We need a sprayer for smallholders and estate owners with small tractors. It goes on the three-point hitch, with a tank, a boom for open ground and a handgun for fence lines and trees. The ones they can buy now are either drum-on-a-pallet affairs or too heavy for the tractor. I'd like at least 225 L in the tank, a strip of 4.5 m or more in one pass, and at least 150 L/ha at 6 km/h. The driver has to be able to shut off left, middle and right separately from the seat. The gun wants 9 bar in the circuit.

These tractors lift about 400 kg at the hitch, so stay under that when brim-full, and under 80 kg empty so two people can shift it. Fields are rough: assume bumps double the full weight, and nothing may bend. Boom ends will catch posts and should survive it. For the road, one person folds the boom by hand, without tools, and it must go through a 2.1 m gate. Off the tractor it stands on the yard floor. It lives outdoors with farm chemicals on it. The hitch is Category 1: 22 mm lower pins with shoulders 683 mm apart, and a 19 mm top pin 375 mm above them to suit a quick hitch. The drive is the usual 35 mm six-spline PTO at 540 rpm.

We'd make 1,200 a year and sell in the middle of the market. We're a sheet-steel and welding shop. We can't pay for big, costly tooling, and assembly is done with hand tools.

The designer's answer:

**What the hitch has to carry**

The weight comes first, because everything hangs behind two pins. I aim for about 260 L to the neck, so that 225 L goes in without slopping at the lid. With an estimated 66 kg of sprayer, that is 326 kg brim-full. Doubled by a bump it is 326 × 9.81 × 2 = 6.4 kN. The tank's middle sits about 395 mm behind the lower pins and the top pin is 374 mm above them, so the top link pulls 6.4 × 395/374 = 6.8 kN. These two forces size the mast.

The tank can't be steel. A box of 912 × 608 × 610 mm has about 3 m² of wall. In 2 mm steel that is some 46 kg, against 14 kg in 5 mm polyethylene, and the extra 32 kg would take the empty weight past 80 kg. Polyethylene also stands up to the chemicals. Blow moulding would need the kind of tool we can't pay for, so the tank is rotationally moulded in HDPE. That process wants an even wall and round corners. Five grooves, 10 mm deep, stiffen the large faces, and the ports are cut afterwards. A sump at the bottom feeds the suction line, though the hollow feet reach as low and hold back a few litres. The lid is small enough to injection-mould. Its thread is cut on a lathe, which saves an unscrewing core.

**Mast and frame**

The mast is the one large weldment. Two legs of 50 × 12 mm S355 stand on edge to the top link's pull and lean in at 36° to a 52 mm gap for the top pin. Each takes 3.4 kN at its top. At the upper edge of the cross tube, 356 mm lower, that is 1.2 kN m on 5,000 mm³, or 242 MPa against a yield of 355.

The lean also twists the legs, because the pull acts 155 mm inboard of each foot. That is 0.53 kN m, and at least 220 MPa of shear in a bare 50 × 12 flat, which is more than S355 bears (about 205). So a 6 mm bridge joins the legs at the height of 450 mm, and a 6 mm gusset on each side ties leg, bridge and cross tube together.

The cross tube, 32 × 32 × 5 mm, carries the lower pins outside the legs. Each pin sees 3.2 kN up and 3.4 kN back, 4.7 kN together, about 177 mm from the leg's middle. That is 0.83 kN m on roughly 3,000 mm³ across the corners, or 277 MPa. In plain bending it is the hardest-worked piece of the mast.

Behind the mast I could weld a tube frame, but then a large frame goes through the jigs and the coating line. Folded sheet suits this shop better. Two 4 mm channels carry the tank's feet, braces tie them to the legs, and a crossmember closes the rear and holds the boom. All are laser-cut and powder-coated, and every fold has an inside radius equal to the thickness. Carriage bolts in square holes need only one spanner. Four folded clamps hold the tank's feet, and their long bolts stand in notches in the feet, so the tank can't slide. The channels' lower flanges are what the sprayer stands on in the yard.

**A wide boom through a narrow gate**

Seven nozzles 762 mm apart cover 5.33 m. At 500 mm spacing the same strip needs eleven. Each tip gives 1.5 L/min at 2.8 bar, so 10.5 L/min falls on 533 m² a minute at 6 km/h, which is 197 L/ha. The 110° tips are turned 10° so that neighbouring fans pass each other.

The boom is 4.88 m long and has to fold. Wings that fold upward must be lifted and latched, and they don't give way to a post. Mine swing rearward on an upright 12 mm pin, 35 mm behind the tube's middle. One extension spring per hinge does three jobs. It lies 68 mm ahead of the pin and pulls about 135 N with the wing open, so 9 N m holds the ends of two backing plates together as the stop. When the tip hits a post the wing swings back and returns. At 104° the spring crosses the pin, at about 340 N, and from there it pulls the wing shut. With 3 mm wire on a 22 mm mean diameter, that is 8 × 340 × 22/(π × 27) = 705 MPa before the curvature factor. On that basis SH-grade wire bears about 830 at rest, 45% of its strength. Bending in the hooks isn't in that sum, and must be worked out before release. Folding takes at most 12 N m, or 8 N at the tip, plus friction.

On the road the spring's 12 N m alone wouldn't keep a wing folded, because a jolt of 1 g turns it with 20 N m. So a 900 mm strap with a cam buckle is drawn by hand round both folded wings and the centre tube. It sits at least 0.83 m from either hinge, where 40 N m from both wings pulls with about 50 N. At work it stays wound round the centre tube, between the middle nozzle and the right U-bolt, which also keep it from sliding far.

The boom is 25 mm square tube with a 1.5 mm wall. A wing weighs down on its hinge with about 20 N m. At the U-bolts, 700 mm farther in, wing and hinge together make about 60 N m; doubled, that is 120 N m on 1,000 mm³, or some 120 MPa in the tube, against a yield of 355. Hinge brackets and backing plates sandwich the tube with bolts that pass above and below it, so it isn't drilled. The nozzle clamps are the steel pieces we make most of, 8,400 pairs a year, so they earn a small progressive die.

**Liquid and drive**

A pump on the frame would need a guarded driveshaft. A roller pump pushed straight onto the PTO needs an arm to stop it turning, and hoses with slack, since the pump stays put while the hitch moves by up to 780 mm. Its coupler still turns bare, within reach of someone using the gun, so a fixed guard must close it in up to the tractor's PTO shield. How far that is on different tractors, and how a hand then gets at the coupler's collar, still has to be worked out.

At 36.7 L/min and 9 bar the pump takes about 10 N m before losses, so the arm holds 40 N or more at 239 mm. Without a tie to the tractor the pump could spin with the shaft and tear off its hoses. A metre of 5 mm chain and a shackle therefore come in the box. The end link, 10 mm wide inside, goes under the washer of the M8 bolt on the arm. The shaft presses that end of the arm down, so the chain runs up to a fixed point on the tractor, never to the hitch's moving links.

From the sump the liquid passes a shut-off valve and a filter, in that order, so that the filter can be opened with a full tank. After the pump a tee feeds the gun, which therefore works with the boom shut. Three lever valves feed two, three and two nozzles. A relief valve sends the rest, about 26 L/min with the boom open, back to a jet that stirs the tank. Bores are 25 mm for suction, 19 mm for delivery and return, and 13 mm for boom and gun.

Valves and gauge sit on a 6 mm post that pivots on the right leg, so each driver can set the reach. A 100 N sideways pull at its top gives 219 MPa at the lower bolt hole. The gun hangs on the tank's left end, with 9 m of hose on a hanger.

Pump, coupler, valves, gauge, nozzles, gun, hoses, fittings, chain, road strap and fasteners are all bought.

**Putting it together**

The mast is welded in a jig and coated. Braces, channels, strap and crossmember are bolted on, then the post and the valve bank. The tank gets its fittings on the bench, some of them through the neck, and is lowered onto the channels and clamped. The pump unit follows, then the centre boom with the road strap already on it, the wings with their pins and springs, and last the hoses.

**Check against the brief**

The model that follows and its parts list still lack the coupler's guard, the arm's chain with its shackle, and a hinge that yields forwards. All three hold up its release, the first two because someone could be hurt without them.

- Tank, 225 L: about 260 L by estimate, to be tested by filling.
- Strip, 4.5 m: met, 5.33 m.
- Rate, 150 L/ha: met, 197 L/ha at 2.8 bar.
- Three sections: met. Reach from the seat is to be tested on several tractors.
- 9 bar: valves, gun, nozzle bodies and the fittings that bear the pump's pressure are ordered to 10.3 bar, hose to 14, and the gauge reads to 11. The nozzle outlets with their tips are listed without a pressure rating, and must be ordered to 10.3 bar too. Pressure at the gun with its hose run out is to be tested.
- 400 kg full and 80 kg empty: 326 and 66 kg by estimate, to be weighed.
- Doubled weight: 277 MPa at worst in the mast, in plain bending, against 355. How the welded mast shares the twist isn't in that sum, so a mast must be pull-tested. Still to be calculated before release are fatigue at its welds and the bending of the channels, which carry the tank some 56 mm outside their webs.
- Posts: driving forwards, the wings give way and return, or stay folded if pushed past 104°, but whether tube and stops survive the blows has yet to be worked out; missed in reverse, where the stop holds them rigid. Each hinge must yield forwards too, at a force still to be worked out, which will add parts and cost. Whether 9 N m, which yields to a jolt of 0.45 g, also keeps them open on rough ground is to be tested; if not, the springs must be stronger.
- Gate, 2.1 m: met, under 1.9 m over the hinges and clips.
- Folding by hand: met by calculation, 8 N plus friction. On the road the strap, buckled by hand, holds both wings in.
- Hitch and PTO: met, with 22 and 19 mm pins, 683 mm shoulders, a 374 mm mast and a 35 mm six-spline coupler. Guarding that coupler is missed.
- Standing in the yard: the feet are 664 mm long and 466 mm apart over their edges. To be tested empty with the wings open and folded.
- Outdoors and chemicals: plastic, powder coat and zinc; to be tested.
- Tooling: two moulds and a small die, whose prices we still have to ask for.
- Hand tools: enough, except for the drain boss, which is spin-welded; the tank's moulder must be asked to fit it.
- Price: not costed; parts, labour and tooling must be added up first.

I accept two weak spots. Each wing is longer than half the centre, so the second one rests on the first at 165° instead of folding to 178°, and the folded sprayer is longer for it. Play in the hinge holes lets a wing tip droop by up to about 20 mm.

design.py (build123d, millimetres) builds the pieces and their assembly, and ends with product, the parts list, where each made piece names the folder of its shop programs. Its other words: bodies: what moves as one, the first standing still; joins: how the copies of a body hold; joints: a tree, each at 0 in the pose drawn; stops: copies that meet at the end of a range; springs: their two ends; cables: drawn only; order: each copy with the way it comes from, and how far; show: about six seconds of the product at work; stands: false if it is held, hung or bolted down; mounted: what a wall, door or bench holds; part_of: the larger machine; carries: the load of its use; yearly: how many are made in a year; spec: the ratings, loads, sizes and flows of such a product. Part 1 of 3:

FILE: design.py
import functools
import math

from build123d import *


# Tank and lid
WALL = 5
TANK_L, TANK_W, TANK_H, TANK_Z = 912, 608, 610, 429
SHOULDER_R, END_R, END_ROLL_R, CORNER_R, BAND = 173, 604, 300, 58, 200
SEAM_Z, RISE = TANK_Z + BAND / 2, (TANK_H - BAND) / 2 - SHOULDER_R
CROWN_R = SHOULDER_R + ((TANK_W / 2 - SHOULDER_R) ** 2 + RISE**2) / (2 * RISE)
GROOVE_PITCH, GROOVE_W, GROOVE_DEEP, BLEND = 127, 38, 10, 8
RIB_X, RIB_L, RIB_W, RIB_Z, RIB_R, RIB_SLOT, EAR_R = 332, 300, 72, 754, 10, (44, 12, 1.5), 12
PANEL_UP, PANEL_TILT, PANEL_TAPER, PANEL_DEEP = 8, 33, 36, 85
PANEL_EDGES, PANEL_ARCS, PANEL_END_R = (-52, 77), (810, 930), 48
PAD_X, PAD_L, PAD_Z, PAD_MARK = 127, 236, 696, (6, 2)
PAD_MARKS = [(PAD_X + x, 40 + y, PAD_Z) for x in (-40, 40) for y in (-29, 29)]
NECK_X, NECK_D, NECK_Z, MOUTH_D, COLLAR_D, COLLAR_Z = -127, 150, 795, 120, 205, 749
THREAD_PITCH, THREAD_DEEP, THREAD_Z = 8, 2, 764
FOOT_X, FOOT_W, FOOT_L, FOOT_H = 255, 100, 512, 54
TOE, NOTCH = 45, 16  # the clamps' long bolts stand in notches, and keep the tank from sliding
POCKET_X, POCKET_W, POCKET_Z = (332, 428), 80, 116
SUMP_W, SUMP_Y, SUMP_Z, PORT_D, JET_Z, DRAIN_D, DRAIN_Z = 120, (-70, 250), 104, 42, 152, 22, 148
LID_WALL, LID_D, LID_SKIRT, LID_TOP_D, LID_TOP, LID_RIBS = 4, 159, 38, 106, 18, 8
LID_PLAY, LID_RELIEF, LID_RELIEF_D, LID_SEAL = 0.4, (-15, -3), 155.4, 2

# Frame; a bend's inside radius is the thickness of its sheet
SHEET, THIN, STRIP = 4, 3, 2
WEB_X, CHANNEL_H, CHANNEL_TOP, CHANNEL_FOOT, CHANNEL_Y = 197, 104, 113, 36, (-312, 352)
CLAMP_L, CLAMP_Y, CLAMP_PITCH, CLAMP_BOLT_Y, TANK_BOLT_Y = 100, (218, 263, 299), 64, 283, 246.5
CROSS_Y, CROSS_Z, CROSS_LEAN, CROSS_FLANGE, CROSS_WEB, CROSS_H, CROSS_WINDOW = -238, 18, 21, 38, 88, 278, 320
TAB_L, TAB_W, U_BOLT_X = 74, 42, 215
STRAP_W, STRAP_Z, GUIDE_W, GUIDE_H = 30, 46, 56, 50
CANISTER_D, CANISTER_Y, CANISTER_Z = 88, (-95, 200), 52

# Hitch, ISO 730 Category 1: 22 mm lower pins with shoulders 683 apart, 19 mm top pin; the mast is a quick hitch's 375 high, not the standard's 460
LEG_Y, LEAN, LEG_W, LEG_T, LEG_BEND_R, LEG_ENDS, KNEE, SLANT, LUG_GAP = 326, 6, 50, 12, 36, (8, 672), 360, 36, 52
LEG_HOLES, TUBE_AT, POST_AT, BRIDGE_AT, TOP_PIN_AT = (27, 77, 145, 205), 269, 302, 450, 641
LEG_X = WEB_X - SHEET - LEG_T
GUSSET_T, GUSSET_END = 6, 35
CROSS_TUBE, CROSS_TUBE_WALL, CROSS_TUBE_R, BRIDGE_T, SHOULDERS = 32, 5, 8, 6, 683
LOWER_PIN_D, LOWER_PIN_L, PIN_COLLAR, PIN_SHANK, LINCH_AT, LINCH_HOLE = 22, 72, (30, 8), (21.4, 45), 54, 11.5
TOP_PIN_D, TOP_PIN_L, TOP_PIN_HEAD, TOP_LINCH_AT = 19, 102, (28, 14), 85

# Controls
POST_L, POST_W, POST_T, POST_LEAN, POST_END, HOOK_AT = 513, 50, 6, 27.5, 19, 460
POST_X = WEB_X - SHEET + 1
VALVE_PITCH, VALVE_L, VALVE_H, VALVE_BOLT, LEVER_Y, LEVER_L = 75, 64, 31, 26, 58, 73
MOUNT_L, MOUNT_Y, MOUNT_LIP, LUG_X, LUG_PIVOT = 228, (-37, 46), 22, 36, (-46, -54)
RELIEF_OUT, RELIEF_TILT, GAUGE_Z = 40, 31, 48
HOOK_D, HOOK_L, HOOK_TIP, HOOK_BEND, HOOK_R, HOOK_THREAD = 6, 62, 42, 78, 9, 28

# Boom
BOOM_Y, BOOM_Z, TUBE, TUBE_WALL, TUBE_R, PLUG_H = -403, 304, 25, 1.5, 3, 4
CENTRE_L, WING_L, NOZZLE_PITCH, BEHIND, TEE_X = 1820, 1516, 762, 35, -243
HINGE_X = CENTRE_L / 2 + PLUG_H + 0.5
BRACKET_H, BRACKET_X, NOSE_R, TAPER_X, HINGE_PLAY, PIN_D, FOLD = 90, (14, 117), 14, 78, 0.7, 12, 178
PLATE_L, PLATE_Z, PLATE_LIP, HINGE_HOLES = 130, (-34, 56), 31, (75, 34)
SPRING_D, SPRING_WIRE, SPRING_COILS, SPRING_FREE = 25, 3, 24, 97
SPRING_HOOK, SPRING_TENSION = 9, 70  # the hooks' inside, and the newtons wound into the coils
SPRING_X, SPRING_Y, SPRING_Z = 53, 68, 77
STRAP_L, STRAP_R, STRAP_TAB, STRAP_TAIL, STRAP_SCREW, TONGUE, TONGUE_Z, NOZZLE_NECK = 26, 5, 38, 50, 28, 10, 3, 17.5
STRAP_GAP = 1.5  # the jaws are drawn as stamped; the screw bends them shut, and so grips the tube
FAN_SKEW = 10  # each flat fan lies along the boom, turned so far that it passes its neighbours
TIE_X = 380  # the feed hoses' ties on each side of a hinge
ROAD_STRAP_X, ROAD_STRAP_W, ROAD_STRAP_ROLL = 80, 25, 9  # its turns round the centre tube are 9 thick

# Pump and handgun
PUMP_AT, PUMP_D, PUMP_PORT, PUMP_FOOT, SHAFT_D, ROTOR = (27, 766, 90), 104, 62, 60, 16, Pos(0, 8, 8)
ARM_X, ARM_W, ARM_BOLTS, CHAIN_BOLT = (-52, 253), 28, [(-22, -11), (22, -11)], (239, -18)
HANGER_L, HANGER_W, HANGER_OUT, HANGER_EAR, HANGER_BOLT_Y, HANGER_Z, GUN_Y = 236, 20, 48, 48, 100, 737.5, -140
HANGER_X = -RIB_X - RIB_W / 2 - 8
GUN_X, GRIP_TILT, BARREL_TILT, GUN_KNEE = -458, 13, 37, 12

# Standard parts: pipe threads (diameter, pitch), hoses (bore: outside), screws (diameter: sizes)
NPT_3_4, NPT_1_2, NPT_1_4, BULKHEAD, NECK_11_16 = (26.7, 1.814), (21.3, 1.814), (13.7, 1.411), (41, 2.117), (NOZZLE_NECK, 1.588)
HOSE, BARB_L, PIPE_L = {13: 21, 19: 28, 25: 34}, 28, 14
PITCH = {5: 0.8, 6: 1, 8: 1.25, 10: 1.5}
CARRIAGE = {6: (16, 3.5, 4), 8: (20, 4.5, 5), 10: (24, 5, 6)}
NUT = {5: (8, 5, 11.8), 6: (10, 6, 14.2), 8: (13, 8, 17.9), 10: (15, 10, 21.8)}
UP, DOWN = (Align.CENTER, Align.CENTER, Align.MIN), (Align.CENTER, Align.CENTER, Align.MAX)
CUT, KEEP = Mode.SUBTRACT, Mode.INTERSECT
FLIP, TO_X, TO_Y = Rot(180, 0, 0), Rot(0, 90, 0), Rot(-90, 0, 0)

# Frames of reference
HITCH = Pos(0, LEG_Y, 0) * Rot(-LEAN, 0, 0)
CROSS = Pos(0, CROSS_Y, CROSS_Z) * Rot(CROSS_LEAN, 0, 0)
POST = HITCH * Pos(POST_X, 0, POST_AT) * Rot(LEAN - POST_LEAN, 0, 0)
BANK = Pos((POST * Pos(0, 0, POST_L)).position - Vector(1 + SHEET + LUG_X, *LUG_PIVOT))
PUMP = Pos(*PUMP_AT)


def yz(frame, y, z):
    """A point of a leaning frame, seen from the side."""
    return tuple((frame * Pos(0, y, z)).position)[1:]


LEG_SPOTS = [Pos(*yz(HITCH, 0, z)) * Rot(0, 0, -LEAN) for z in LEG_HOLES]
BRACE_SPOTS = [Pos(60, z) for z in LEG_HOLES[:2]]
CROSS_SPOTS = [Pos(*yz(CROSS, -24, z)) * Rot(0, 0, CROSS_LEAN) for z in (20, 77)]
CANISTER_SPOTS = [Pos(CANISTER_Y[0] - 18, CANISTER_Z), Pos(CANISTER_Y[1] + 18, CANISTER_Z)]
CLAMP_SPOTS = [Pos(x, CLAMP_BOLT_Y) for x in (-CLAMP_PITCH / 2, CLAMP_PITCH / 2)]
HINGE_SPOTS = [Pos(PLATE_L / 2 + i * HINGE_HOLES[0] / 2, k * HINGE_HOLES[1] / 2) for i in (-1, 1) for k in (-1, 1)]
VALVE_SPOTS = [Pos(VALVE_BOLT, -VALVE_BOLT), Pos(-VALVE_BOLT, VALVE_BOLT)]
STRAP_Y = LEG_SPOTS[0].position.X


# Shapes that many pieces share


def block(x, y, z, radius=0, w=0):
    """A block between the given limits, with round edges, set in by w."""
    with BuildPart() as part:
        with Locations(tuple(sum(span) / 2 for span in (x, y, z))):
            Box(*(b - a - 2 * w for a, b in (x, y, z)))
        if radius:
            fillet(part.edges(), radius - w)
    return part.part


def turned(*outline, bore=0):
    """A round body along z through the points (diameter, z)."""
    with BuildPart() as part:
        with BuildSketch(Plane.XZ):
            Polygon((bore / 2, outline[0][1]), *[(d / 2, z) for d, z in outline], (bore / 2, outline[-1][1]), align=None)
        revolve(axis=Axis.Z)
    return part.part


def rod(d, low, high, bore=0):
    return turned((d, low), (d, high), bore=bore)


def hexagon(flats, low, high):
    with BuildPart() as part:
        with BuildSketch(Plane.XY.offset(low)):
            RegularPolygon(flats / 2, 6, major_radius=False)
        extrude(amount=high - low)
    return part.part


def fluted(d, low, high, count, flute):
    with BuildPart() as part:
        with BuildSketch(Plane.XY.offset(low)):
            Circle(d / 2)
            with PolarLocations(d / 2 + flute / 6, count, 180 / count):
                Circle(flute / 2, mode=CUT)
        extrude(amount=high - low)
    return part.part


def barb(bore, z):
    """A hose tail that starts at z."""
    teeth = [p for k in range(1, 4) for p in ((bore, z + k * BARB_L / 4), (bore + 1, z + k * BARB_L / 4))]
    return turned((bore, 0), *teeth, (bore - 0.5, z + BARB_L))


def bent(t, *middle, radius=None):
    """The section of a bent sheet, through the corners of its middle line."""
    with BuildSketch() as section:
        with BuildLine():
            FilletPolyline(*middle, radius=(radius or t) + t / 2)
        trace(line_width=t)
    return section.sketch.face()


def square(d, spots, mode=Mode.ADD):
    """Sketches the holes that keep carriage bolts from turning."""
    with Locations(*spots):
        RectangleRounded(d + 1, d + 1, 1, mode=mode)


def wire(d, radius, *corners):
    with BuildPart() as part:
        with BuildLine() as path:
            FilletPolyline(*corners, radius=radius)
        with BuildSketch(Plane(path.wire() @ 0, z_dir=path.wire() % 0)):
            Circle(d / 2)
        sweep(path=path.wire())
    return part.part


# Tank


def oval(low, high, radii, corner, width=2000):
    """Two flat arcs, at low and at high, with round ends."""
    with BuildSketch() as sketch:
        with Locations((0, low + radii[0])):
            Circle(radii[0])
        with Locations((0, high - radii[1])):
            Circle(radii[1], mode=KEEP)
        Rectangle(width, 4 * high, mode=KEEP)
        fillet(sketch.vertices(), corner)
    return sketch.sketch.face()


def tank_section(w):
    return Plane.YZ * oval(TANK_Z - TANK_H / 2 + w, TANK_Z + TANK_H / 2 - w, [CROWN_R - w] * 2, SHOULDER_R - w, TANK_W - 2 * w)


def filler_thread(z, turns, play=0):
    """The filler's thread, from z upward; with play, its groove in the lid."""
    root, crest, half = NECK_D / 2 - 0.5, NECK_D / 2 + THREAD_DEEP + play, 0.75 + play
    flank = (crest - root) * math.tan(math.radians(30))
    with BuildPart() as part:
        with BuildLine() as path:
            Helix(THREAD_PITCH, turns * THREAD_PITCH, crest, center=(0, 0, z))
        with BuildSketch(Plane.XZ):
            Polygon((root, z - half - flank), (crest, z - half), (crest, z + half), (root, z + half + flank), align=None)
        sweep(path=path.wire(), is_frenet=True)
    return part.part


def groove(w, all_round):
    half, lip = GROOVE_W / 2, 0.3
    with BuildPart() as cutter:
        with BuildLine() as path:
            add([e for e in tank_section(0).edges() if all_round or e.center().Z > SEAM_Z])
            for y in () if all_round else (-TANK_W / 2, TANK_W / 2):
                Line((0, y, SEAM_Z), (0, y, TANK_Z - BAND))
        with BuildSketch(Plane((0, TANK_W / 2, TANK_Z - (BAND / 2 if all_round else BAND)), (0, 1, 0), (0, 0, 1))) as profile:
            side = [(-GROOVE_DEEP, half), (lip, half + GROOVE_DEEP), (lip, half + 14), (12, half + 14)]
            Polygon(*[(a, -b) for a, b in side], *side[::-1], align=None)
            fillet([v for v in profile.vertices() if abs(v.Y) < half + 12], BLEND)
            offset(amount=w, kind=Kind.INTERSECTION)
        sweep(path=path.wire())
    return cutter.part


@functools.cache
def tank_form(w):
    """The tank's shape, set in by w."""
    with BuildPart() as dome:
        with BuildSketch(Plane.XZ):
            with Locations((0, TANK_Z)):
                RectangleRounded(2 * (END_R - w), BAND + 2 * (END_ROLL_R - w), END_ROLL_R - w)
            split(bisect_by=Plane.YZ, keep=Keep.BOTTOM)
        revolve(axis=Axis.Z)
    with BuildPart() as rib:
        with BuildSketch(Plane.XY.offset(RIB_Z - w)):
            with Locations((RIB_X, 0)):
                SlotOverall(RIB_L - 2 * w, RIB_W - 2 * w, rotation=90)
        extrude(amount=-120)
        fillet(rib.edges().group_by(Axis.Z)[-1], RIB_R - w)
    with BuildPart() as panel:
        grow = PANEL_DEEP * math.tan(math.radians(PANEL_TAPER)) - w / math.cos(math.radians(PANEL_TAPER))
        base = Pos(0, SHOULDER_R - TANK_W / 2, SEAM_Z) * Rot(90 - PANEL_TILT, 0, 0) * Pos(0, 0, SHOULDER_R + PANEL_UP - PANEL_DEEP)
        extrude(base * oval(PANEL_EDGES[0] - grow, PANEL_EDGES[1] + grow, [r + grow for r in PANEL_ARCS], PANEL_END_R + grow), PANEL_DEEP + 5, taper=PANEL_TAPER)
        extrude(tank_section(w - PANEL_UP), TANK_L / 2, both=True, mode=KEEP)
        fillet(panel.edges(Select.NEW), BLEND - w)
    with BuildPart() as neck:
        with BuildSketch(Plane.XZ) as profile:
            Polygon((0, COLLAR_Z - 60), (COLLAR_D / 2 + 46, COLLAR_Z - 60), (COLLAR_D / 2, COLLAR_Z), (NECK_D / 2, COLLAR_Z), (NECK_D / 2, NECK_Z), (0, NECK_Z), align=None)
            fillet([v for v in profile.vertices() if (v.X, v.Y) in ((COLLAR_D / 2, COLLAR_Z), (NECK_D / 2, NECK_Z))], 10)
            fillet([v for v in profile.vertices() if (v.X, v.Y) == (NECK_D / 2, COLLAR_Z)], 5)
            mirror(about=Plane.YZ)
            offset(amount=-w)
            split(bisect_by=Plane.YZ)
        revolve(axis=Axis.Z)
    with BuildPart() as foot:
        with BuildSketch(Plane.YZ.offset(FOOT_X)) as profile:
            with Locations((0, CHANNEL_H)):
                Rectangle(FOOT_L, FOOT_H, align=UP[1:])
                Rectangle(FOOT_L - 2 * TOE, 3 * FOOT_H, align=UP[1:])
            fillet([v for v in profile.vertices() if v.Y == CHANNEL_H + FOOT_H and abs(v.X) < FOOT_L / 2], 4)
            fillet([v for v in profile.vertices() if abs(v.X) == FOOT_L / 2 or v.Y > CHANNEL_H + 2 * FOOT_H], 11)
            offset(amount=-w)
        extrude(amount=FOOT_W / 2 - w, both=True)
        fillet(foot.faces().filter_by(Axis.X).edges(), 10 - w)
        with BuildSketch(Plane((FOOT_X, 0, CHANNEL_H))):
            with GridLocations(0, 2 * TANK_BOLT_Y + TOE, 1, 2):
                SlotCenterToCenter(TOE, NOTCH + 2 * w, rotation=90)
        extrude(amount=FOOT_H, mode=CUT)
        fillet(foot.edges(Select.NEW), 9 - w)
    pocket = block(POCKET_X, (-POCKET_W / 2, POCKET_W / 2), (POCKET_Z, TANK_Z - 100), 10, w)
    with BuildPart() as form:
        extrude(tank_section(w), TANK_L / 2 + 1, dir=(1, 0, 0))
        add(Pos(TANK_L / 2 - END_R, 0, 0) * dome.part, mode=KEEP)
        fillet([e for e in form.edges() if e.center().X > RIB_X and e.geom_type != GeomType.CIRCLE], CORNER_R - w)
        for boss, root in ((rib.part, 8), (foot.part, 7), (pocket, 6)):
            add(boss)
            fillet(form.edges(Select.NEW), root + w)
        mirror(about=Plane.YZ)
        add(block((-SUMP_W / 2, SUMP_W / 2), SUMP_Y, (SUMP_Z, TANK_Z), 10, w))
        fillet(form.edges(Select.NEW), 6 + w)
        for k in range(-2, 3):
            add(Pos(k * GROOVE_PITCH, 0, 0) * groove(w, k % 2), mode=CUT)
        with PolarLocations(0, 2):
            add(panel.part)
        add(Pos(NECK_X, 0, 0) * neck.part)
        with BuildSketch(Plane.XZ) as pad:
            with Locations((PAD_X, PAD_Z)):
                Polygon((-PAD_L / 2, 0), (PAD_L / 2, 0), (PAD_L / 2 + 50, 60), (-PAD_L / 2 - 50, 60), align=None)
            fillet(pad.vertices().group_by(Axis.Y)[0], BLEND)
            offset(amount=w, kind=Kind.INTERSECTION)
        extrude(amount=TANK_W / 2, both=True, mode=CUT)
    return form.part


def tank_moulding():
    with BuildPart() as skin:
        add(tank_form(0))
        waist = section(section_by=Plane.XY.offset(SEAM_Z - 3), mode=Mode.PRIVATE)
        extrude(Face(waist.face().outer_wire().offset_2d(0.2)), 1, dir=(0, 0, 1))  # seam
        add(Pos(NECK_X, 0, 0) * filler_thread(THREAD_Z, 1.5))
        with BuildSketch(Plane.XZ) as ear:
            with Locations((-RIB_X, RIB_Z - 1)):
                Trapezoid(3 * EAR_R, 1.5 * EAR_R, 55, align=UP[1:])
            fillet(ear.vertices().group_by(Axis.Y)[-1], 6)
            with Locations((-RIB_X, RIB_Z + 0.7 * EAR_R)):
                Circle(3, mode=CUT)
        extrude(amount=1.5, both=True)
    return skin.part


TANK_HOLES = [  # (place, diameter), drilled along the place's -z
    (Pos(0, 0, SUMP_Z) * FLIP, PORT_D),
    (Pos(0, SUMP_Y[1], JET_Z) * TO_Y, PORT_D),
    (Pos(-POCKET_X[1], 0, DRAIN_Z) * Rot(0, -90, 0), DRAIN_D),
    *[(Pos(-RIB_X - RIB_W / 2, y, HANGER_Z) * Rot(0, -90, 0), 8.5) for y in (-HANGER_BOLT_Y, HANGER_BOLT_Y)],
]


def make_tank():
    with BuildPart() as tank:
        add(tank_moulding())
        add(tank_form(WALL), mode=CUT)
        add(Pos(NECK_X, 0, THREAD_Z) * rod(NECK_D - WALL, -3, 2 * THREAD_PITCH, NECK_D - 2 * WALL - 0.6))  # powder gathers behind the thread
        add([place * rod(d, -WALL - 3, 1) for place, d in [*TANK_HOLES, (Pos(NECK_X, 0, NECK_Z), MOUTH_D)]], mode=CUT)
        add([Pos(*at) * rod(PAD_MARK[0], -PAD_MARK[1], 1) for at in PAD_MARKS], mode=CUT)
        with BuildSketch(Plane((RIB_X, 0, RIB_Z))):
            RectangleRounded(*RIB_SLOT[:2], 3.5)
        extrude(amount=-RIB_SLOT[2], mode=CUT)
    return tank.part


def lid_form(w):
    """The lid's shape, set in by w."""
    rim, top = LID_D / 2 - w, LID_TOP_D / 2 - w / 2
    with BuildPart() as form:
        with BuildSketch(Plane.XZ) as profile:
            Polygon((0, -LID_SKIRT), (rim + 0.4, -LID_SKIRT), (rim, LID_WALL - w), (top + 11, LID_WALL - w), (top, LID_TOP - w), (0, LID_TOP - w), align=None)
            fillet([v for v in profile.vertices() if v.X == top + 11], 3 + w)
            fillet([v for v in profile.vertices() if v.X in (rim, top)], 6 - w)
        revolve(axis=Axis.Z)
    return form.part


def lid_moulding():
    rim = LID_D / 2
    with BuildPart() as rib:
        for z, wide in ((-LID_SKIRT, 4), (LID_TOP, 2.4)):
            with BuildSketch(Plane.XY.offset(z)):
                Rectangle(2 * LID_D, wide)
        loft()
        with BuildSketch(Plane.XZ) as side:
            Polygon((rim - 5, -LID_SKIRT), (rim + 3, -LID_SKIRT), (rim + 2.2, LID_WALL + 2), (LID_TOP_D / 2 - 2, LID_TOP - 1), (LID_TOP_D / 2 - 2, 0), align=None)
            fillet(side.vertices().sort_by(Axis.X)[-2], 8)
        extrude(amount=3, both=True, mode=KEEP)
    with BuildPart() as lid:
        add(lid_form(0))
        with PolarLocations(0, LID_RIBS):
            add(rib.part)
        add(lid_form(LID_WALL), mode=CUT)
        Cylinder(2, 4 * LID_TOP, mode=CUT)  # vent
    return lid.part


def make_lid():
    with BuildPart() as lid:
        add(lid_moulding())
        add(rod(LID_RELIEF_D, *LID_RELIEF), mode=CUT)
        for k, turns in enumerate((1, 1, 1, 1, 0.6), -2):  # cut on the lathe, for want of an unscrewing core
            add(filler_thread(THREAD_Z - NECK_Z + k * THREAD_PITCH, turns, LID_PLAY), mode=CUT)
    return lid.part

# Frame and hitch


def make_channel(side):
    t, (rear, front) = SHEET, CHANNEL_Y
    with BuildPart() as channel:
        extrude(Plane.XZ.offset(-rear) * bent(t, (CHANNEL_TOP, CHANNEL_H - t / 2), (t / 2, CHANNEL_H - t / 2), (t / 2, t / 2), (CHANNEL_FOOT, t / 2)), front - rear, dir=(0, 1, 0))
        fillet([e for e in channel.edges().filter_by(Axis.Z) if e.center().X > 2 * t], 12)
        with BuildSketch(Plane.YZ):
            square(10, LEG_SPOTS[:2] + BRACE_SPOTS)
            square(8, CROSS_SPOTS + [Pos(rear + 21, LEG_HOLES[0])])
            if side > 0:
                square(6, CANISTER_SPOTS)
        extrude(amount=t, mode=CUT)
        with BuildSketch(Plane((FOOT_X - WEB_X, 0, CHANNEL_H))):
            square(8, [Rot(0, 0, a) * spot for a in (0, 180) for spot in CLAMP_SPOTS])
            with GridLocations(0, 2 * TANK_BOLT_Y, 1, 2):
                Circle(5.5)
        extrude(amount=-t, mode=CUT)
        add([Pos(CHANNEL_FOOT - 14, y, 0) * rod(6, 0, t) for y in (rear + 14, front - 14)], mode=CUT)
        if side < 0:
            mirror(about=Plane.YZ, mode=Mode.REPLACE)
    return channel.part

def make_brace():
    """Ties a hitch leg to its channel."""
    top, low, rear = LEG_HOLES[-1] + 19, 9, BRACE_SPOTS[0].position.X - 22
    with BuildPart() as brace:
        with BuildSketch(Plane.YZ) as outline:
            with BuildLine():
                edge = Polyline(yz(HITCH, -15, top), yz(HITCH, LEG_W / 2 - 2, top), (LEG_Y + LEG_W / 2 - 1, low), (rear, low), (rear, CHANNEL_H - 8), (rear + 90, CHANNEL_H - 8))
                TangentArc(edge @ 1, edge @ 0, tangent=(1, 0))
            make_face()
            fillet([v for v in outline.vertices() if v.X != rear + 90], 10)
            square(10, LEG_SPOTS + BRACE_SPOTS, CUT)
            square(6, CANISTER_SPOTS[1:], CUT)
        extrude(amount=SHEET)
    return brace.part


def make_crossmember():
    t, seat = SHEET, BOOM_Z - TUBE / 2
    x, rear, root = WEB_X - t / 2, BOOM_Y - TAB_L / 2, seat - 2 * t
    with BuildPart() as tab:
        extrude(Plane.XZ.offset(-rear) * bent(t, (x, root - t), (x, seat - t / 2), (WEB_X - t + TAB_W, seat - t / 2)), TAB_L, dir=(0, 1, 0))
        fillet(tab.edges().filter_by(Axis.Z).group_by(Axis.X)[-1], 8)
        add([Pos(U_BOLT_X, BOOM_Y + y, 0) * rod(9, root, seat) for y in (-HINGE_HOLES[1] / 2, HINGE_HOLES[1] / 2)], mode=CUT)
    with BuildPart() as member:
        extrude(CROSS * bent(t, (-x, -CROSS_H), (-x, -t / 2), (x, -t / 2), (x, -CROSS_H)), CROSS_H + TAB_L, dir=CROSS.z_axis.direction)
        with BuildSketch(Plane.YZ) as side:
            knee, neck = yz(CROSS, -CROSS_FLANGE, CROSS_H - 43), yz(CROSS, -16, CROSS_H)
            Polygon(yz(CROSS, 1, 0), yz(CROSS, 1, CROSS_H), neck, (rear + TAB_L, root - t), (rear + TAB_L, root), (rear, root),
                    (rear, root - 20), knee, yz(CROSS, -CROSS_FLANGE, 0), align=None)
            for corner, radius in ((knee, 40), (neck, 15), ((rear + TAB_L, root - t), 5)):
                fillet(side.vertices().sort_by_distance(corner)[0], radius)
            square(8, CROSS_SPOTS, CUT)
        extrude(amount=WEB_X + 1, both=True, mode=KEEP)
        with BuildSketch(Plane(CROSS * Pos(0, 0, CROSS_WEB) * Rot(90, 0, 0))):
            RectangleRounded(CROSS_WINDOW, CROSS_H, 10, align=UP[1:])
        extrude(amount=t, mode=CUT)
        add([tab.part, tab.part.mirror(Plane.YZ)])
    return member.part


def make_tank_clamp():
    t, (tip, step, heel) = THIN, CLAMP_Y
    with BuildPart() as clamp:
        extrude(Plane.YZ * bent(t, (tip, FOOT_H + t / 2), (step + t / 2, FOOT_H + t / 2), (step + t / 2, t / 2), (heel, t / 2)), CLAMP_L / 2, both=True)
        fillet([e for e in clamp.edges().filter_by(Axis.Z) if e.length < 2 * t], 8)
        with BuildSketch():
            square(8, CLAMP_SPOTS)
            square(10, [Pos(0, TANK_BOLT_Y)])
        extrude(amount=FOOT_H + t, mode=CUT)
    return clamp.part


def leg_inside(z):
    """Half the room between the slanted legs at z."""
    return LEG_X - (z - KNEE + LEG_T / 2 * math.tan(math.radians(SLANT / 2))) * math.tan(math.radians(SLANT))


def make_hitch_leg():
    low, high = LEG_X + LEG_T / 2, (LUG_GAP + LEG_T) / 2
    middle = (low, LEG_ENDS[0]), (low, KNEE), (high, KNEE + (low - high) / math.tan(math.radians(SLANT))), (high, LEG_ENDS[1])
    with BuildPart() as leg:
        extrude(Plane.XZ * bent(LEG_T, *middle, radius=LEG_BEND_R), LEG_W / 2, both=True)
        fillet(leg.edges().filter_by(Axis.X).group_by(Axis.Z)[-1], 15)
        with BuildSketch(Plane.YZ):
            square(10, [Pos(0, z) for z in (*LEG_HOLES, POST_AT)])
            with Locations((0, TOP_PIN_AT)):
                Circle(TOP_PIN_D / 2 + 0.35)
        extrude(amount=WEB_X, mode=CUT)
    return leg.part


def make_bridge():
    """Spreads the legs"""
    with BuildPart() as bridge:
        with BuildSketch(Plane.XZ):
            Trapezoid(2 * leg_inside(BRIDGE_AT - BRIDGE_T / 2), BRIDGE_T, 90 - SLANT)
        extrude(amount=LEG_W / 2, both=True)
    return bridge.part


def make_gusset():
    """Stiffens a leg's knee, and ties the bridge to the cross tube"""
    low, high = TUBE_AT - 35, BRIDGE_AT - BRIDGE_T / 2
    with BuildPart() as gusset:
        with BuildSketch(Plane.XZ):
            Polygon((LEG_X, low), (LEG_X, KNEE - 14), *[(leg_inside(z), z) for z in (KNEE + 10, high)], (leg_inside(high) - GUSSET_END, high), (LEG_X - GUSSET_END, low), align=None)
        extrude(amount=GUSSET_T / 2, both=True)
    return gusset.part


def square_tube(size, wall, radius, length):
    with BuildPart() as tube:
        with BuildSketch(Plane.YZ):
            RectangleRounded(size, size, radius)
            RectangleRounded(size - 2 * wall, size - 2 * wall, radius - wall, mode=CUT)
        extrude(amount=length / 2, both=True)
    return tube.part


def make_cross_tube():
    return square_tube(CROSS_TUBE, CROSS_TUBE_WALL, CROSS_TUBE_R, SHOULDERS - 2 * PIN_COLLAR[1])


LOWER_PIN = [(PIN_SHANK[0] - 2, -PIN_SHANK[1] - PIN_COLLAR[1]), (PIN_SHANK[0], 1 - PIN_SHANK[1] - PIN_COLLAR[1]), (PIN_SHANK[0], -PIN_COLLAR[1]), (PIN_COLLAR[0], -PIN_COLLAR[1]),
             (PIN_COLLAR[0], -1), (PIN_COLLAR[0] - 2, 0), (LOWER_PIN_D, 0), (LOWER_PIN_D, LOWER_PIN_L - 4), (LOWER_PIN_D - 5, LOWER_PIN_L)]
TOP_PIN = [(TOP_PIN_HEAD[0] - 4, -TOP_PIN_HEAD[1]), (TOP_PIN_HEAD[0], 2 - TOP_PIN_HEAD[1]), (TOP_PIN_HEAD[0], -1), (TOP_PIN_HEAD[0] - 2, 0),
           (TOP_PIN_D, 0), (TOP_PIN_D, TOP_PIN_L - 4), (TOP_PIN_D - 5, TOP_PIN_L)]


def hitch_pin(outline, hole_at):
    with BuildPart() as pin:
        add(turned(*outline))
        add(Pos(0, 0, hole_at) * TO_X * rod(LINCH_HOLE, -20, 20), mode=CUT)
    return pin.part


def make_lower_pin():
    return hitch_pin(LOWER_PIN, LINCH_AT)


def make_top_pin():
    return hitch_pin(TOP_PIN, TOP_LINCH_AT)


def make_support_strap():
    """Spaces the legs and carries the suction hose's guide"""
    x, z = LEG_X - THIN / 2, STRAP_Z - THIN / 2
    with BuildPart() as strap:
        extrude(Plane.XZ * bent(THIN, (-x, 11), (-x, z), (x, z), (x, 11)), STRAP_W / 2, both=True)
        add(Pos(0, 0, LEG_SPOTS[0].position.Y) * TO_X * rod(11, -LEG_X, LEG_X), mode=CUT)
        add([Pos(k * GUIDE_W / 2, 0, 0) * rod(9, 0, STRAP_Z) for k in (-1, 1)], mode=CUT)
    return strap.part


def make_post():
    with BuildPart() as post:
        with BuildSketch(Plane.YZ):
            with Locations((0, -POST_END)):
                RectangleRounded(POST_W, POST_L + 2 * POST_END, POST_END, align=UP[1:])
            square(10, [Pos(), Pos(0, POST_L)], CUT)
            with Locations((0, HOOK_AT), (0, POST_L - HOOK_AT)):  # it fits either way up
                Circle(3.3, mode=CUT)
        extrude(amount=POST_T)
    return post.part


def make_valve_mount():
    t, (rear, front) = THIN, MOUNT_Y
    with BuildPart() as mount:
        extrude(Plane.YZ * bent(t, (rear, -t / 2), (front - t / 2, -t / 2), (front - t / 2, -MOUNT_LIP)), MOUNT_L / 2, both=True)
        fillet([e for e in mount.edges() if abs(e.length - t) < 0.01 and (e.center().Y == rear or e.center().Z == -MOUNT_LIP)], 6)
        with BuildSketch():
            with Locations(*[Pos(k * VALVE_PITCH, 0) * spot for k in (-1, 0, 1) for spot in VALVE_SPOTS]):
                Circle(3.5)
        extrude(amount=-t, mode=CUT)
    return mount.part


def make_mount_lug():
    """Welded under the valve mount"""
    (y, z), top = LUG_PIVOT, -VALVE_H - THIN
    with BuildPart() as lug:
        with BuildSketch(Plane.YZ) as outline:
            Polygon((30, top), (y - 17, top), (y - 17, z - 17), (y + 17, z - 17), (30, top - 8), align=None)
            fillet(outline.vertices().group_by(Axis.X)[0], 12)
            with Locations((y, z)):
                Circle(5.5, mode=CUT)
        extrude(amount=SHEET)
    return lug.part


def make_bent_pin():
    corner = HOOK_L + HOOK_R * math.tan(math.radians(HOOK_BEND / 2))
    tip = Vector(0, 0, HOOK_TIP + corner - HOOK_L).rotate(Axis.Y, HOOK_BEND)
    return wire(HOOK_D, HOOK_R, (0, 0, 0), (0, 0, corner), tip + (0, 0, corner))


def make_hose_hanger():
    t, y = THIN, HANGER_L / 2
    half = [(t / 2 - HANGER_OUT, y + HANGER_EAR), (t / 2 - HANGER_OUT, y), (-t / 2, y)]
    with BuildPart() as hanger:
        extrude(bent(t, *half, *[(a, -b) for a, b in half[::-1]]), HANGER_W / 2, both=True)
        fillet([e for e in hanger.edges().filter_by(Axis.X) if abs(e.center().Y) > y + t], 6)
        add([Pos(0, k * at, 0) * TO_X * rod(d, -HANGER_OUT, 0) for k in (-1, 1) for at, d in ((HANGER_BOLT_Y, 9), (GUN_Y, 6.6))], mode=CUT)
    return hanger.part


def make_torque_arm():
    t, (start, end) = THIN, ARM_X
    with BuildPart() as arm:
        extrude(Plane.YZ.offset(start) * bent(t, (0, -t / 2), (t / 2 - ARM_W, -t / 2), (t / 2 - ARM_W, -ARM_W)), end - start, dir=(1, 0, 0))
        add([Pos(x, y, 0) * rod(9, -t, 0) for x, y in (*ARM_BOLTS, (end - 30, ARM_BOLTS[0][1]))], mode=CUT)
        with BuildSketch(Plane.XZ.offset(ARM_W)):
            square(8, [Pos(*CHAIN_BOLT)])
        extrude(amount=-t, mode=CUT)
    return arm.part


# Boom; the hinge's pieces have their origin on its pin, at the height of the tube


def make_centre_tube():
    return square_tube(TUBE, TUBE_WALL, TUBE_R, CENTRE_L)


def make_wing_tube():
    return square_tube(TUBE, TUBE_WALL, TUBE_R, WING_L)


def hinge_bracket(height):
    t, (start, end) = SHEET, BRACKET_X
    web, z = BEHIND - TUBE / 2, (height - t) / 2
    with BuildPart() as bracket:
        extrude(Plane.YZ * bent(t, (-NOSE_R - 1, z), (web - t / 2, z), (web - t / 2, -z), (-NOSE_R - 1, -z)), end, both=True)
        with BuildSketch():
            Polygon((0, -NOSE_R), (TAPER_X, -NOSE_R), (end, web - 4 * t), (end, web), (start, web), (start, NOSE_R), (0, NOSE_R), align=None)
            Circle(NOSE_R)
            Circle(PIN_D / 2 + 0.25, mode=CUT)
        extrude(amount=height, both=True, mode=KEEP)
        with BuildSketch(Plane.XZ.offset(-web)):
            square(8, HINGE_SPOTS)
        extrude(amount=t, mode=CUT)
    return bracket.part


def make_outer_bracket():
    return hinge_bracket(BRACKET_H)


def make_inner_bracket():
    return hinge_bracket(BRACKET_H - 2 * (SHEET + HINGE_PLAY))


def make_backing_plate():
    t, y, (low, top) = SHEET, BEHIND + TUBE / 2, PLATE_Z
    with BuildPart() as plate:
        extrude(Plane.YZ * bent(t, (y + t / 2, low), (y + t / 2, top - t / 2), (y + PLATE_LIP, top - t / 2)), PLATE_L, dir=(1, 0, 0))
        fillet([e for e in plate.edges() if abs(e.length - t) < 0.01 and (e.center().Z == low or e.center().Y == y + PLATE_LIP)], 4)
        with BuildSketch(Plane.XZ.offset(-y)):
            with Locations(*HINGE_SPOTS):
                Circle(4.5)
        extrude(amount=-t, mode=CUT)
        add([Pos(x, SPRING_Y, 0) * rod(8.5, top - t, top) for x in (SPRING_X, PLATE_L - SPRING_X)], mode=CUT)
    return plate.part


SPRING_L = 2 * SPRING_X + 8 + SPRING_WIRE


def make_spring():
    with BuildPart() as spring:
        add(rod(SPRING_D, 0, SPRING_L, SPRING_D - 2 * SPRING_WIRE))
        add([Pos(0, 0, SPRING_L / 2 + x) * TO_Y * rod(SPRING_HOOK, -SPRING_D, SPRING_D) for x in (0.5 - SPRING_X, SPRING_X - 0.5)], mode=CUT)
    return spring.part


STRAP_SIDE, STRAP_SEAT = (TUBE + STRIP) / 2 + 0.4, (TUBE + STRIP) / 2


def make_lower_strap():
    y, z, jaw = STRAP_SIDE, -STRAP_SEAT, -STRIP / 2
    with BuildPart() as strap:
        extrude(Plane.YZ * bent(STRIP, (-STRAP_TAIL, jaw), (-y, jaw), (-y, z), (y, z), (y, jaw), (STRAP_TAB, jaw)), STRAP_L / 2, both=True)
        fillet([e for e in strap.edges().filter_by(Axis.Z) if abs(e.center().Y) > TUBE], STRAP_R)
        add([Pos(0, at, 0) * rod(d, z, 0) for at, d in ((-BEHIND, NOZZLE_NECK + 0.5), (STRAP_SCREW, 5.5))], mode=CUT)
        add(block((-TONGUE / 2 - 0.5, TONGUE / 2 + 0.5), (-y - 5.5, 0), (jaw - 5, 0)), mode=CUT)  # the upper strap hooks in here
    return strap.part


def make_upper_strap():
    y, z, hook, jaw = STRAP_SIDE, STRAP_SEAT, -1.5 * STRIP, STRAP_GAP + STRIP / 2
    with BuildPart() as strap:
        extrude(Plane.YZ * bent(STRIP, (-y - 9.5, hook), (-y, hook), (-y, z), (y, z), (y, jaw), (STRAP_TAB, jaw)), STRAP_L / 2, both=True)
        fillet([e for e in strap.edges().filter_by(Axis.Z) if e.center().Y > TUBE], STRAP_R)
        add(Pos(0, STRAP_SCREW, 0) * rod(5.5, 0, z), mode=CUT)
        add([block(x, (-TUBE, 0), (-TUBE, TONGUE_Z)) for x in ((-STRAP_L, -TONGUE / 2), (TONGUE / 2, STRAP_L))], mode=CUT)
    return strap.part




def make_carriage_bolt(d, length):
    head, high, neck = CARRIAGE[d]
    with BuildPart() as bolt:
        with BuildSketch(Plane.XZ):
            with BuildLine():
                TangentArc((0, high), (head / 2, 0), tangent=(1, 0))
                Polyline((head / 2, 0), (d / 2 - 0.4, 0), (d / 2 - 0.4, -neck - 0.5), (d / 2, -neck - 0.5), (d / 2, -length), (0, -length), (0, high))
            make_face()
        revolve(axis=Axis.Z)
        Box(d, d, neck, align=DOWN)
    return bolt.part


def make_hex_bolt(d, length, flange=False):
    flats, high, rim = NUT[d]
    with BuildPart() as bolt:
        add([hexagon(flats, 0, high if flange else {5: 3.5, 8: 5.3}[d]), rod(d, -length, 0)])
        if flange:
            add(turned((rim, 0), (rim, 1.2), (flats - 1, 2.4)))
    return bolt.part


def make_flange_nut(d):
    flats, high, rim = NUT[d]
    with BuildPart() as nut:
        add([hexagon(flats, 0, high), turned((rim, 0), (rim, 0.15 * d), (flats - 1, 0.3 * d))])
        add(rod(d, 0, high), mode=CUT)
    return nut.part


def make_lock_nut():
    with BuildPart() as nut:
        add([hexagon(16, 0, 8.4), turned((15, 8.4), (12.8, 11.4))])
        add(rod(10, 0, 11.4), mode=CUT)
    return nut.part


def make_star_washer():
    with BuildPart() as washer:
        with BuildSketch():
            Circle(16)
            with PolarLocations(16, 12):
                Rectangle(7, 3.5, mode=CUT)
            Circle(5.75, mode=CUT)
        extrude(amount=1)
    return washer.part


def make_u_bolt(width, high, tail):
    return wire(8, 7, (0, -width / 2, -tail), (0, -width / 2, high + 4), (0, width / 2, high + 4), (0, width / 2, -tail))


def make_clevis_pin():
    with BuildPart() as pin:
        add(turned((PIN_D - 2.4, -100), (PIN_D, -97), (PIN_D, 0), (20, 0), (20, 2.4), (16.8, 4)))
        add(Pos(0, 0, -94.5) * TO_X * rod(3.2, -PIN_D, PIN_D), mode=CUT)
    return pin.part


def make_r_clip():
    with BuildPart() as clip:
        with BuildLine() as path:
            leg = CenterArc((0, 0), PIN_D / 2 + 1.25, 30, 105)
            leg = JernArc(leg @ 1, leg % 1, 4, -90)
            leg = PolarLine(leg @ 1, 6, 135)
            leg = JernArc(leg @ 1, leg % 1, (leg @ 1).Y / (1 + math.sqrt(0.5)), 225)
            Line(leg @ 1, (18, 0))
        with BuildSketch(Plane.YZ.offset(18)):
            Circle(1.25)
        sweep(path=path.wire())
    return clip.part


LINCH_PIN_D = 11  # pin diameter
LINCH_PIN_L = 45  # length under the head
LINCH_PIN_HEAD = 15  # head diameter
LINCH_PIN_TALL = 11  # head height
LINCH_PIN_RING = 51  # ring, outside diameter
LINCH_PIN_WIRE = 4  # ring wire


def make_linch_pin_pin():
    with BuildPart() as pin:
        with Locations((0, 0, LINCH_PIN_TALL / 2)):
            Cylinder(LINCH_PIN_HEAD / 2, LINCH_PIN_TALL)
        fillet(pin.edges().filter_by(GeomType.CIRCLE).sort_by(Axis.Z)[-1], 0.25 * LINCH_PIN_HEAD)
        with Locations((0, 0, -LINCH_PIN_L / 2)):
            Cylinder(LINCH_PIN_D / 2, LINCH_PIN_L)
        chamfer(pin.edges().filter_by(GeomType.CIRCLE).sort_by(Axis.Z)[0], 0.6 * LINCH_PIN_D, 0.25 * LINCH_PIN_D)  # the tapered tip
        with Locations(Location((0, 0, LINCH_PIN_TALL / 2), (0, 90, 0))):
            Cylinder(LINCH_PIN_WIRE / 2 + 0.15, LINCH_PIN_HEAD + 1, mode=Mode.SUBTRACT)  # the ring's ends turn in this hole
    return pin.part


def make_linch_pin_ring():
    r = (LINCH_PIN_RING - LINCH_PIN_WIRE) / 2
    out = (LINCH_PIN_HEAD + LINCH_PIN_WIRE) / 2
    down = math.sqrt(r * r - out * out)  # from the hole to the ring's middle
    lean = math.asin((LINCH_PIN_D + LINCH_PIN_WIRE + 0.1) / 2 / (down + r))  # closed, the ring rests on the pin's side
    with BuildPart() as ring:
        with BuildLine(Plane.XZ) as path:  # the two ends are bent straight into the head
            Line((0.5, 0), (out, 0))
            ThreePointArc((out, 0), (0, -down - r), (-out, 0))
            Line((-out, 0), (-0.5, 0))
            fillet([v for v in path.vertices() if abs(v.X) > 1], 1.5 * LINCH_PIN_WIRE)
        with BuildSketch(Plane((0.5, 0, 0), z_dir=(1, 0, 0))):
            Circle(LINCH_PIN_WIRE / 2)
        sweep(path=path.wires()[0])
    return Pos(0, 0, LINCH_PIN_TALL / 2) * Rot(math.degrees(lean), 0, 0) * ring.part


def make_washer(bore, d, t):
    """Rubber and foam are drawn as thick as they are when free."""
    return rod(d, 0, t, bore)


def make_cable_tie():
    """It goes round a boom tube and the hose under it."""
    high = TUBE + HOSE[13]
    with BuildPart() as tie:
        with BuildSketch(Plane.YZ) as loop:
            with Locations((0, (TUBE - high) / 2)):
                Rectangle(TUBE, high)
            fillet(loop.vertices().group_by(Axis.Y)[0], HOSE[13] / 2)
            fillet(loop.vertices().group_by(Axis.Y)[-1], TUBE_R)
            inside = loop.sketch
            offset(amount=1.2)
            add(inside, mode=CUT)
        extrude(amount=2.4, both=True)
        add(block((-4, 4), (TUBE / 2, TUBE / 2 + 5.5), (-TUBE / 2 - 8, -TUBE / 2)))
    return tie.part


def make_road_strap():
    """It is drawn as it is kept at work, wound round the centre tube."""
    high = TUBE / 2 + ROAD_STRAP_ROLL
    with BuildPart() as strap:
        add(square_tube(2 * high, ROAD_STRAP_ROLL, TUBE_R + ROAD_STRAP_ROLL, ROAD_STRAP_W))
        add(block((-15, 15), (-TUBE / 2, TUBE / 2), (high - 3, high + 8)))  # buckle
    return strap.part


def make_tube_plug():
    """Its ribs are drawn bent down to the tube's bore."""
    with BuildPart() as plug:
        with BuildSketch():
            RectangleRounded(TUBE, TUBE, TUBE_R)
        extrude(amount=PLUG_H)
        chamfer(plug.edges().group_by(Axis.Z)[-1], 1.5)
        with BuildSketch():
            RectangleRounded(TUBE - 5.5, TUBE - 5.5, 1)
        extrude(amount=-13)
        with BuildSketch(*[Plane.XY.offset(z) for z in (-4, -7.5, -11)]):
            grip = TUBE - 2 * TUBE_WALL + 0.08
            RectangleRounded(grip, grip, TUBE_R - TUBE_WALL)
        extrude(amount=1.2)
        Box(TUBE - 8.5, TUBE - 8.5, 13, align=DOWN, mode=CUT)
    return plug.part


def make_canister():
    (rear, front), x = CANISTER_Y, CANISTER_D / 2 + 6
    with BuildPart() as canister:
        add(block((0, 4), (rear - 30, front + 30), (-11, 11)))
        add(block((0, 12), (rear + 10, front - 70), (-9, 9)))
        add(Pos(x, 0, 0) * TO_Y * turned((CANISTER_D - 8, rear), (CANISTER_D, rear + 4), (CANISTER_D, front - 45), (CANISTER_D - 8, front - 45)))
        add(Pos(x, 0, 0) * TO_Y * fluted(CANISTER_D, front - 42, front, 10, 8))
        add(Pos(x, 0, 0) * TO_Y * rod(CANISTER_D - 8, front - 45, front - 42))
        with BuildSketch(Plane.YZ):
            square(6, [Pos(0, -CANISTER_Z) * spot for spot in CANISTER_SPOTS])
        extrude(amount=4, mode=CUT)
    return canister.part

# Bought fittings; a male pipe thread points to -z from the hexagon. The works of valves, pump and gun are left out, and their passages drawn open


def make_adapter(thread, bore):
    with BuildPart() as adapter:
        add([rod(thread[0], -PIPE_L, 0), hexagon(round(thread[0]) + 2, 0, 8), barb(bore, 8)])
        add(rod(0.75 * bore, -PIPE_L, 8 + BARB_L), mode=CUT)
    return adapter.part


ADAPTER_TAIL, ELBOW_TAIL = Pos(0, 0, 8), Pos(20, 0, 30) * TO_X


def make_elbow(bore):
    with BuildPart() as elbow:
        add([rod(NPT_3_4[0], -PIPE_L, 0), hexagon(29, 0, 8), wire(bore + 3, 16, (0, 0, 4), (0, 0, 30), (20, 0, 30)), ELBOW_TAIL * barb(bore, 0)])
        add(wire(0.75 * bore, 16, (0, 0, -PIPE_L), (0, 0, 30), (20 + BARB_L, 0, 30)), mode=CUT)
    return elbow.part


def socket(thread, z):
    """The room of a female pipe thread whose mouth is at z."""
    return rod(thread[0], z - PIPE_L - 2, z)


def make_street_elbow():
    with BuildPart() as elbow:
        add([rod(NPT_3_4[0], -PIPE_L, 0), wire(26, 16, (0, 0, 0), (0, 0, 30), (22, 0, 30)), ELBOW_TAIL * rod(36, 0, 20)])
        add([wire(19, 16, (0, 0, -PIPE_L), (0, 0, 30), (30, 0, 30)), ELBOW_TAIL * socket(NPT_3_4, 20)], mode=CUT)
    return elbow.part


NIPPLE_L = VALVE_PITCH - VALVE_L

def make_nipple():
    with BuildPart() as nipple:
        add([rod(NPT_3_4[0], -PIPE_L, NIPPLE_L + PIPE_L), hexagon(29, 0, NIPPLE_L)])
        add(rod(19, -PIPE_L, NIPPLE_L + PIPE_L), mode=CUT)
    return nipple.part


def make_plug():
    with BuildPart() as plug:
        add([rod(NPT_1_4[0], -10, 0), hexagon(19, 0, 7)])
    return plug.part


def make_tee():
    with BuildPart() as tee:
        add([rod(24, -18, 18), barb(19, 18), FLIP * barb(19, 18), TO_X * rod(34, 0, 34)])
        add([rod(14, -18 - BARB_L, 18 + BARB_L), TO_X * rod(12, 0, 34), TO_X * socket(NPT_3_4, 34)], mode=CUT)
    return tee.part


TEE_TAILS = [Rot(0, -90, 90) * Pos(0, 0, 10), Rot(0, 90, -90) * Pos(0, 0, 10), Rot(-60, 0, 0) * Pos(0, 0, 18)]


def make_boom_tee():
    with BuildPart() as tee:
        add(TO_X * rod(16, -10, 10))
        add([tail * part for tail in TEE_TAILS for part in (barb(13, 0), rod(13, -tail.position.length + 3, 0))])
        add([tail * rod(9.5 - k / 2, -tail.position.length, BARB_L) for k, tail in zip((0, 0, 1), TEE_TAILS)], mode=CUT)
    return tee.part


def make_bulkhead():
    """z = 0 is the outside of the tank's wall."""
    with BuildPart() as body:
        add(turned((58, -WALL - 18), (58, -WALL - 2), (BULKHEAD[0], -WALL - 2), (BULKHEAD[0], 18), bore=19))
        add([socket(NPT_3_4, 18), FLIP * socket(NPT_3_4, WALL + 18)], mode=CUT)
    return body.part


def make_bulkhead_nut():
    with BuildPart() as nut:
        add(hexagon(52, 0, 12))
        add(rod(BULKHEAD[0], 0, 12), mode=CUT)
    return nut.part


def make_anti_vortex():
    with BuildPart() as plate:
        add([turned((NPT_3_4[0], -PIPE_L), (NPT_3_4[0], 0), (34, 0), (34, 16), bore=19), rod(80, 16, 19)])
        with PolarLocations(0, 2, angular_range=180):
            add(block((-20, 20), (-6, 6), (2, 16)), mode=CUT)
    return plate.part


def make_agitator():
    with BuildPart() as jet:
        add([turned((NPT_3_4[0], -PIPE_L), (NPT_3_4[0], 8), (20, 14), (20, 90)), hexagon(29, 0, 8)])
        add([turned((16, -PIPE_L), (16, 10), (6, 30), (6, 36), (14, 36), (14, 90)), block((-12, 12), (-3, 3), (38, 52))], mode=CUT)
    return jet.part


def make_drain_boss():
    return turned((DRAIN_D, -WALL), (DRAIN_D, 0), (40, 0), (40, 6), (NPT_3_4[0], 6), (NPT_3_4[0], 6 + PIPE_L), bore=15)


BALL_VALVE_L, FILTER_L = 80, 76


def make_ball_valve():
    """It runs along z, with its stem along x."""
    end = BALL_VALVE_L / 2
    with BuildPart() as body:
        add([turned((36, -end), (36, -22), (46, -16), (46, end - 18), (36, end - 18), (36, end)), fluted(56, end - 22, end - 6, 12, 6), TO_X * rod(22, 0, 32)])
        Sphere(16.05, rotation=(0, 90, 0), mode=CUT)
        add([rod(19, -end, end), socket(NPT_3_4, end), FLIP * socket(NPT_3_4, end), TO_X * rod(10.1, 0, 32)], mode=CUT)
    return body.part


def make_ball_handle():
    with BuildPart() as handle:
        Sphere(16, rotation=(0, 90, 0))
        add([TO_X * rod(10, 0, 34), block((33, 45), (-7, 7), (-30, 30), 3)])
        add(rod(19, -20, 20), mode=CUT)
    return handle.part


def make_filter():
    """It runs along z, with its bowl along x."""
    end = FILTER_L / 2
    with BuildPart() as body:
        add([rod(36, -end, end), TO_X * turned((48, -24), (56, -20), (56, 36), (60, 36), (56, 112), (46, 118)), TO_X * fluted(68, 24, 40, 10, 8)])
        add([rod(19, -end, end), socket(NPT_3_4, end), FLIP * socket(NPT_3_4, end), TO_X * rod(40, -16, 108)], mode=CUT)
    return body.part


VALVE_OUT, VALVE_TOP = Rot(90, 0, 0) * Pos(0, 0, 36), Pos(0, 0, 25)


def make_section_valve():
    end = VALVE_L / 2
    with BuildPart() as body:
        add([TO_X * rod(36, -end, end), TO_Y * turned((31, -36), (31, -24), (27, -22), (27, 0), (35, 10), (35, 42), (30, 46)), rod(23, 0, 25)])
        add([block((-34, 34), (-34, 34), (-VALVE_H, 5 - VALVE_H)), block((-12, 12), (-14, 14), (-VALVE_H, -10))])
        add([block(x, (44, LEVER_Y + 7), (-9, 9)) for x in ((-10, -5.2), (5.2, 10))])
        add([TO_X * rod(19, -end, end), *[Rot(0, a, 0) * socket(NPT_3_4, end) for a in (-90, 90)], TO_Y * rod(12, -36, 0), VALVE_OUT * socket(NPT_1_2, 0)], mode=CUT)
        add([rod(5, 0, 25), rod(NPT_1_4[0], 12, 25), *[spot * rod(7, -VALVE_H, 5 - VALVE_H) for spot in VALVE_SPOTS]], mode=CUT)
        add(Pos(0, LEVER_Y, 0) * TO_X * rod(4, -6, 6))
    return body.part


def make_valve_lever():
    with BuildPart() as lever:
        with BuildSketch(Plane.YZ):
            Polygon((0, -9), (LEVER_L, -4), (LEVER_L, 4), (0, 9), align=None)
            Circle(11)
            with Locations((LEVER_L, 0)):
                Circle(13)
                Circle(8, mode=CUT)
            Circle(2.1, mode=CUT)
        extrude(amount=5, both=True)
        add([block(x, (16, LEVER_L - 16), (-2.5, 2.5)) for x in ((-5, -2), (2, 5))], mode=CUT)
    return lever.part


RELIEF_PORT = Pos(0, 0, RELIEF_OUT) * Rot(0, 0, -RELIEF_TILT) * TO_X * Pos(0, 0, 36)
RELIEF_TOP = Pos(0, 0, 19) * Rot(0, 0, -RELIEF_TILT) * Rot(0, -90, 0) * Pos(0, 0, 25)


def make_relief_valve():
    with BuildPart() as body:
        add([turned((NPT_3_4[0], -PIPE_L), (NPT_3_4[0], 0), (30, 0), (30, 5), (35, 7), (35, 62), (34, 62), (34, 104)), fluted(48, 63, 73, 10, 8)])
        add([RELIEF_PORT * rod(34, -36, 0), RELIEF_TOP * rod(20, -25, 0)])
        add([rod(16, -PIPE_L, RELIEF_OUT + 10), RELIEF_PORT * rod(14, -36, 0), RELIEF_PORT * socket(NPT_3_4, 0), RELIEF_TOP * rod(NPT_1_4[0], -12, 0), RELIEF_TOP * rod(5, -25, 0)], mode=CUT)
    return body.part


def make_relief_knob():
    with BuildPart() as knob:
        add([rod(44, 82, 92), fluted(54, 92, 125, 10, 11)])
        add([rod(34, 82, 114), rod(18, 121, 125)], mode=CUT)
    return knob.part


DIAL = Pos(0, 0, GAUGE_Z) * TO_Y


def make_gauge():
    with BuildPart() as gauge:
        add([rod(NPT_1_4[0], -11, 0), hexagon(14, 0, GAUGE_Z - 18), DIAL * turned((57, -12), (61, -10), (61, 11), (64, 11), (64, 17))])
        add([DIAL * rod(58, 12, 17), rod(3, -11, 5)], mode=CUT)
    return gauge.part


def make_gauge_dial():
    with BuildPart() as dial:
        with BuildSketch(Plane.XY.offset(12)):
            Circle(28.8)
            with PolarLocations(24, 17, 135, 270, endpoint=True):
                Rectangle(5, 0.8, mode=CUT)
        extrude(amount=0.6)
    return dial.part
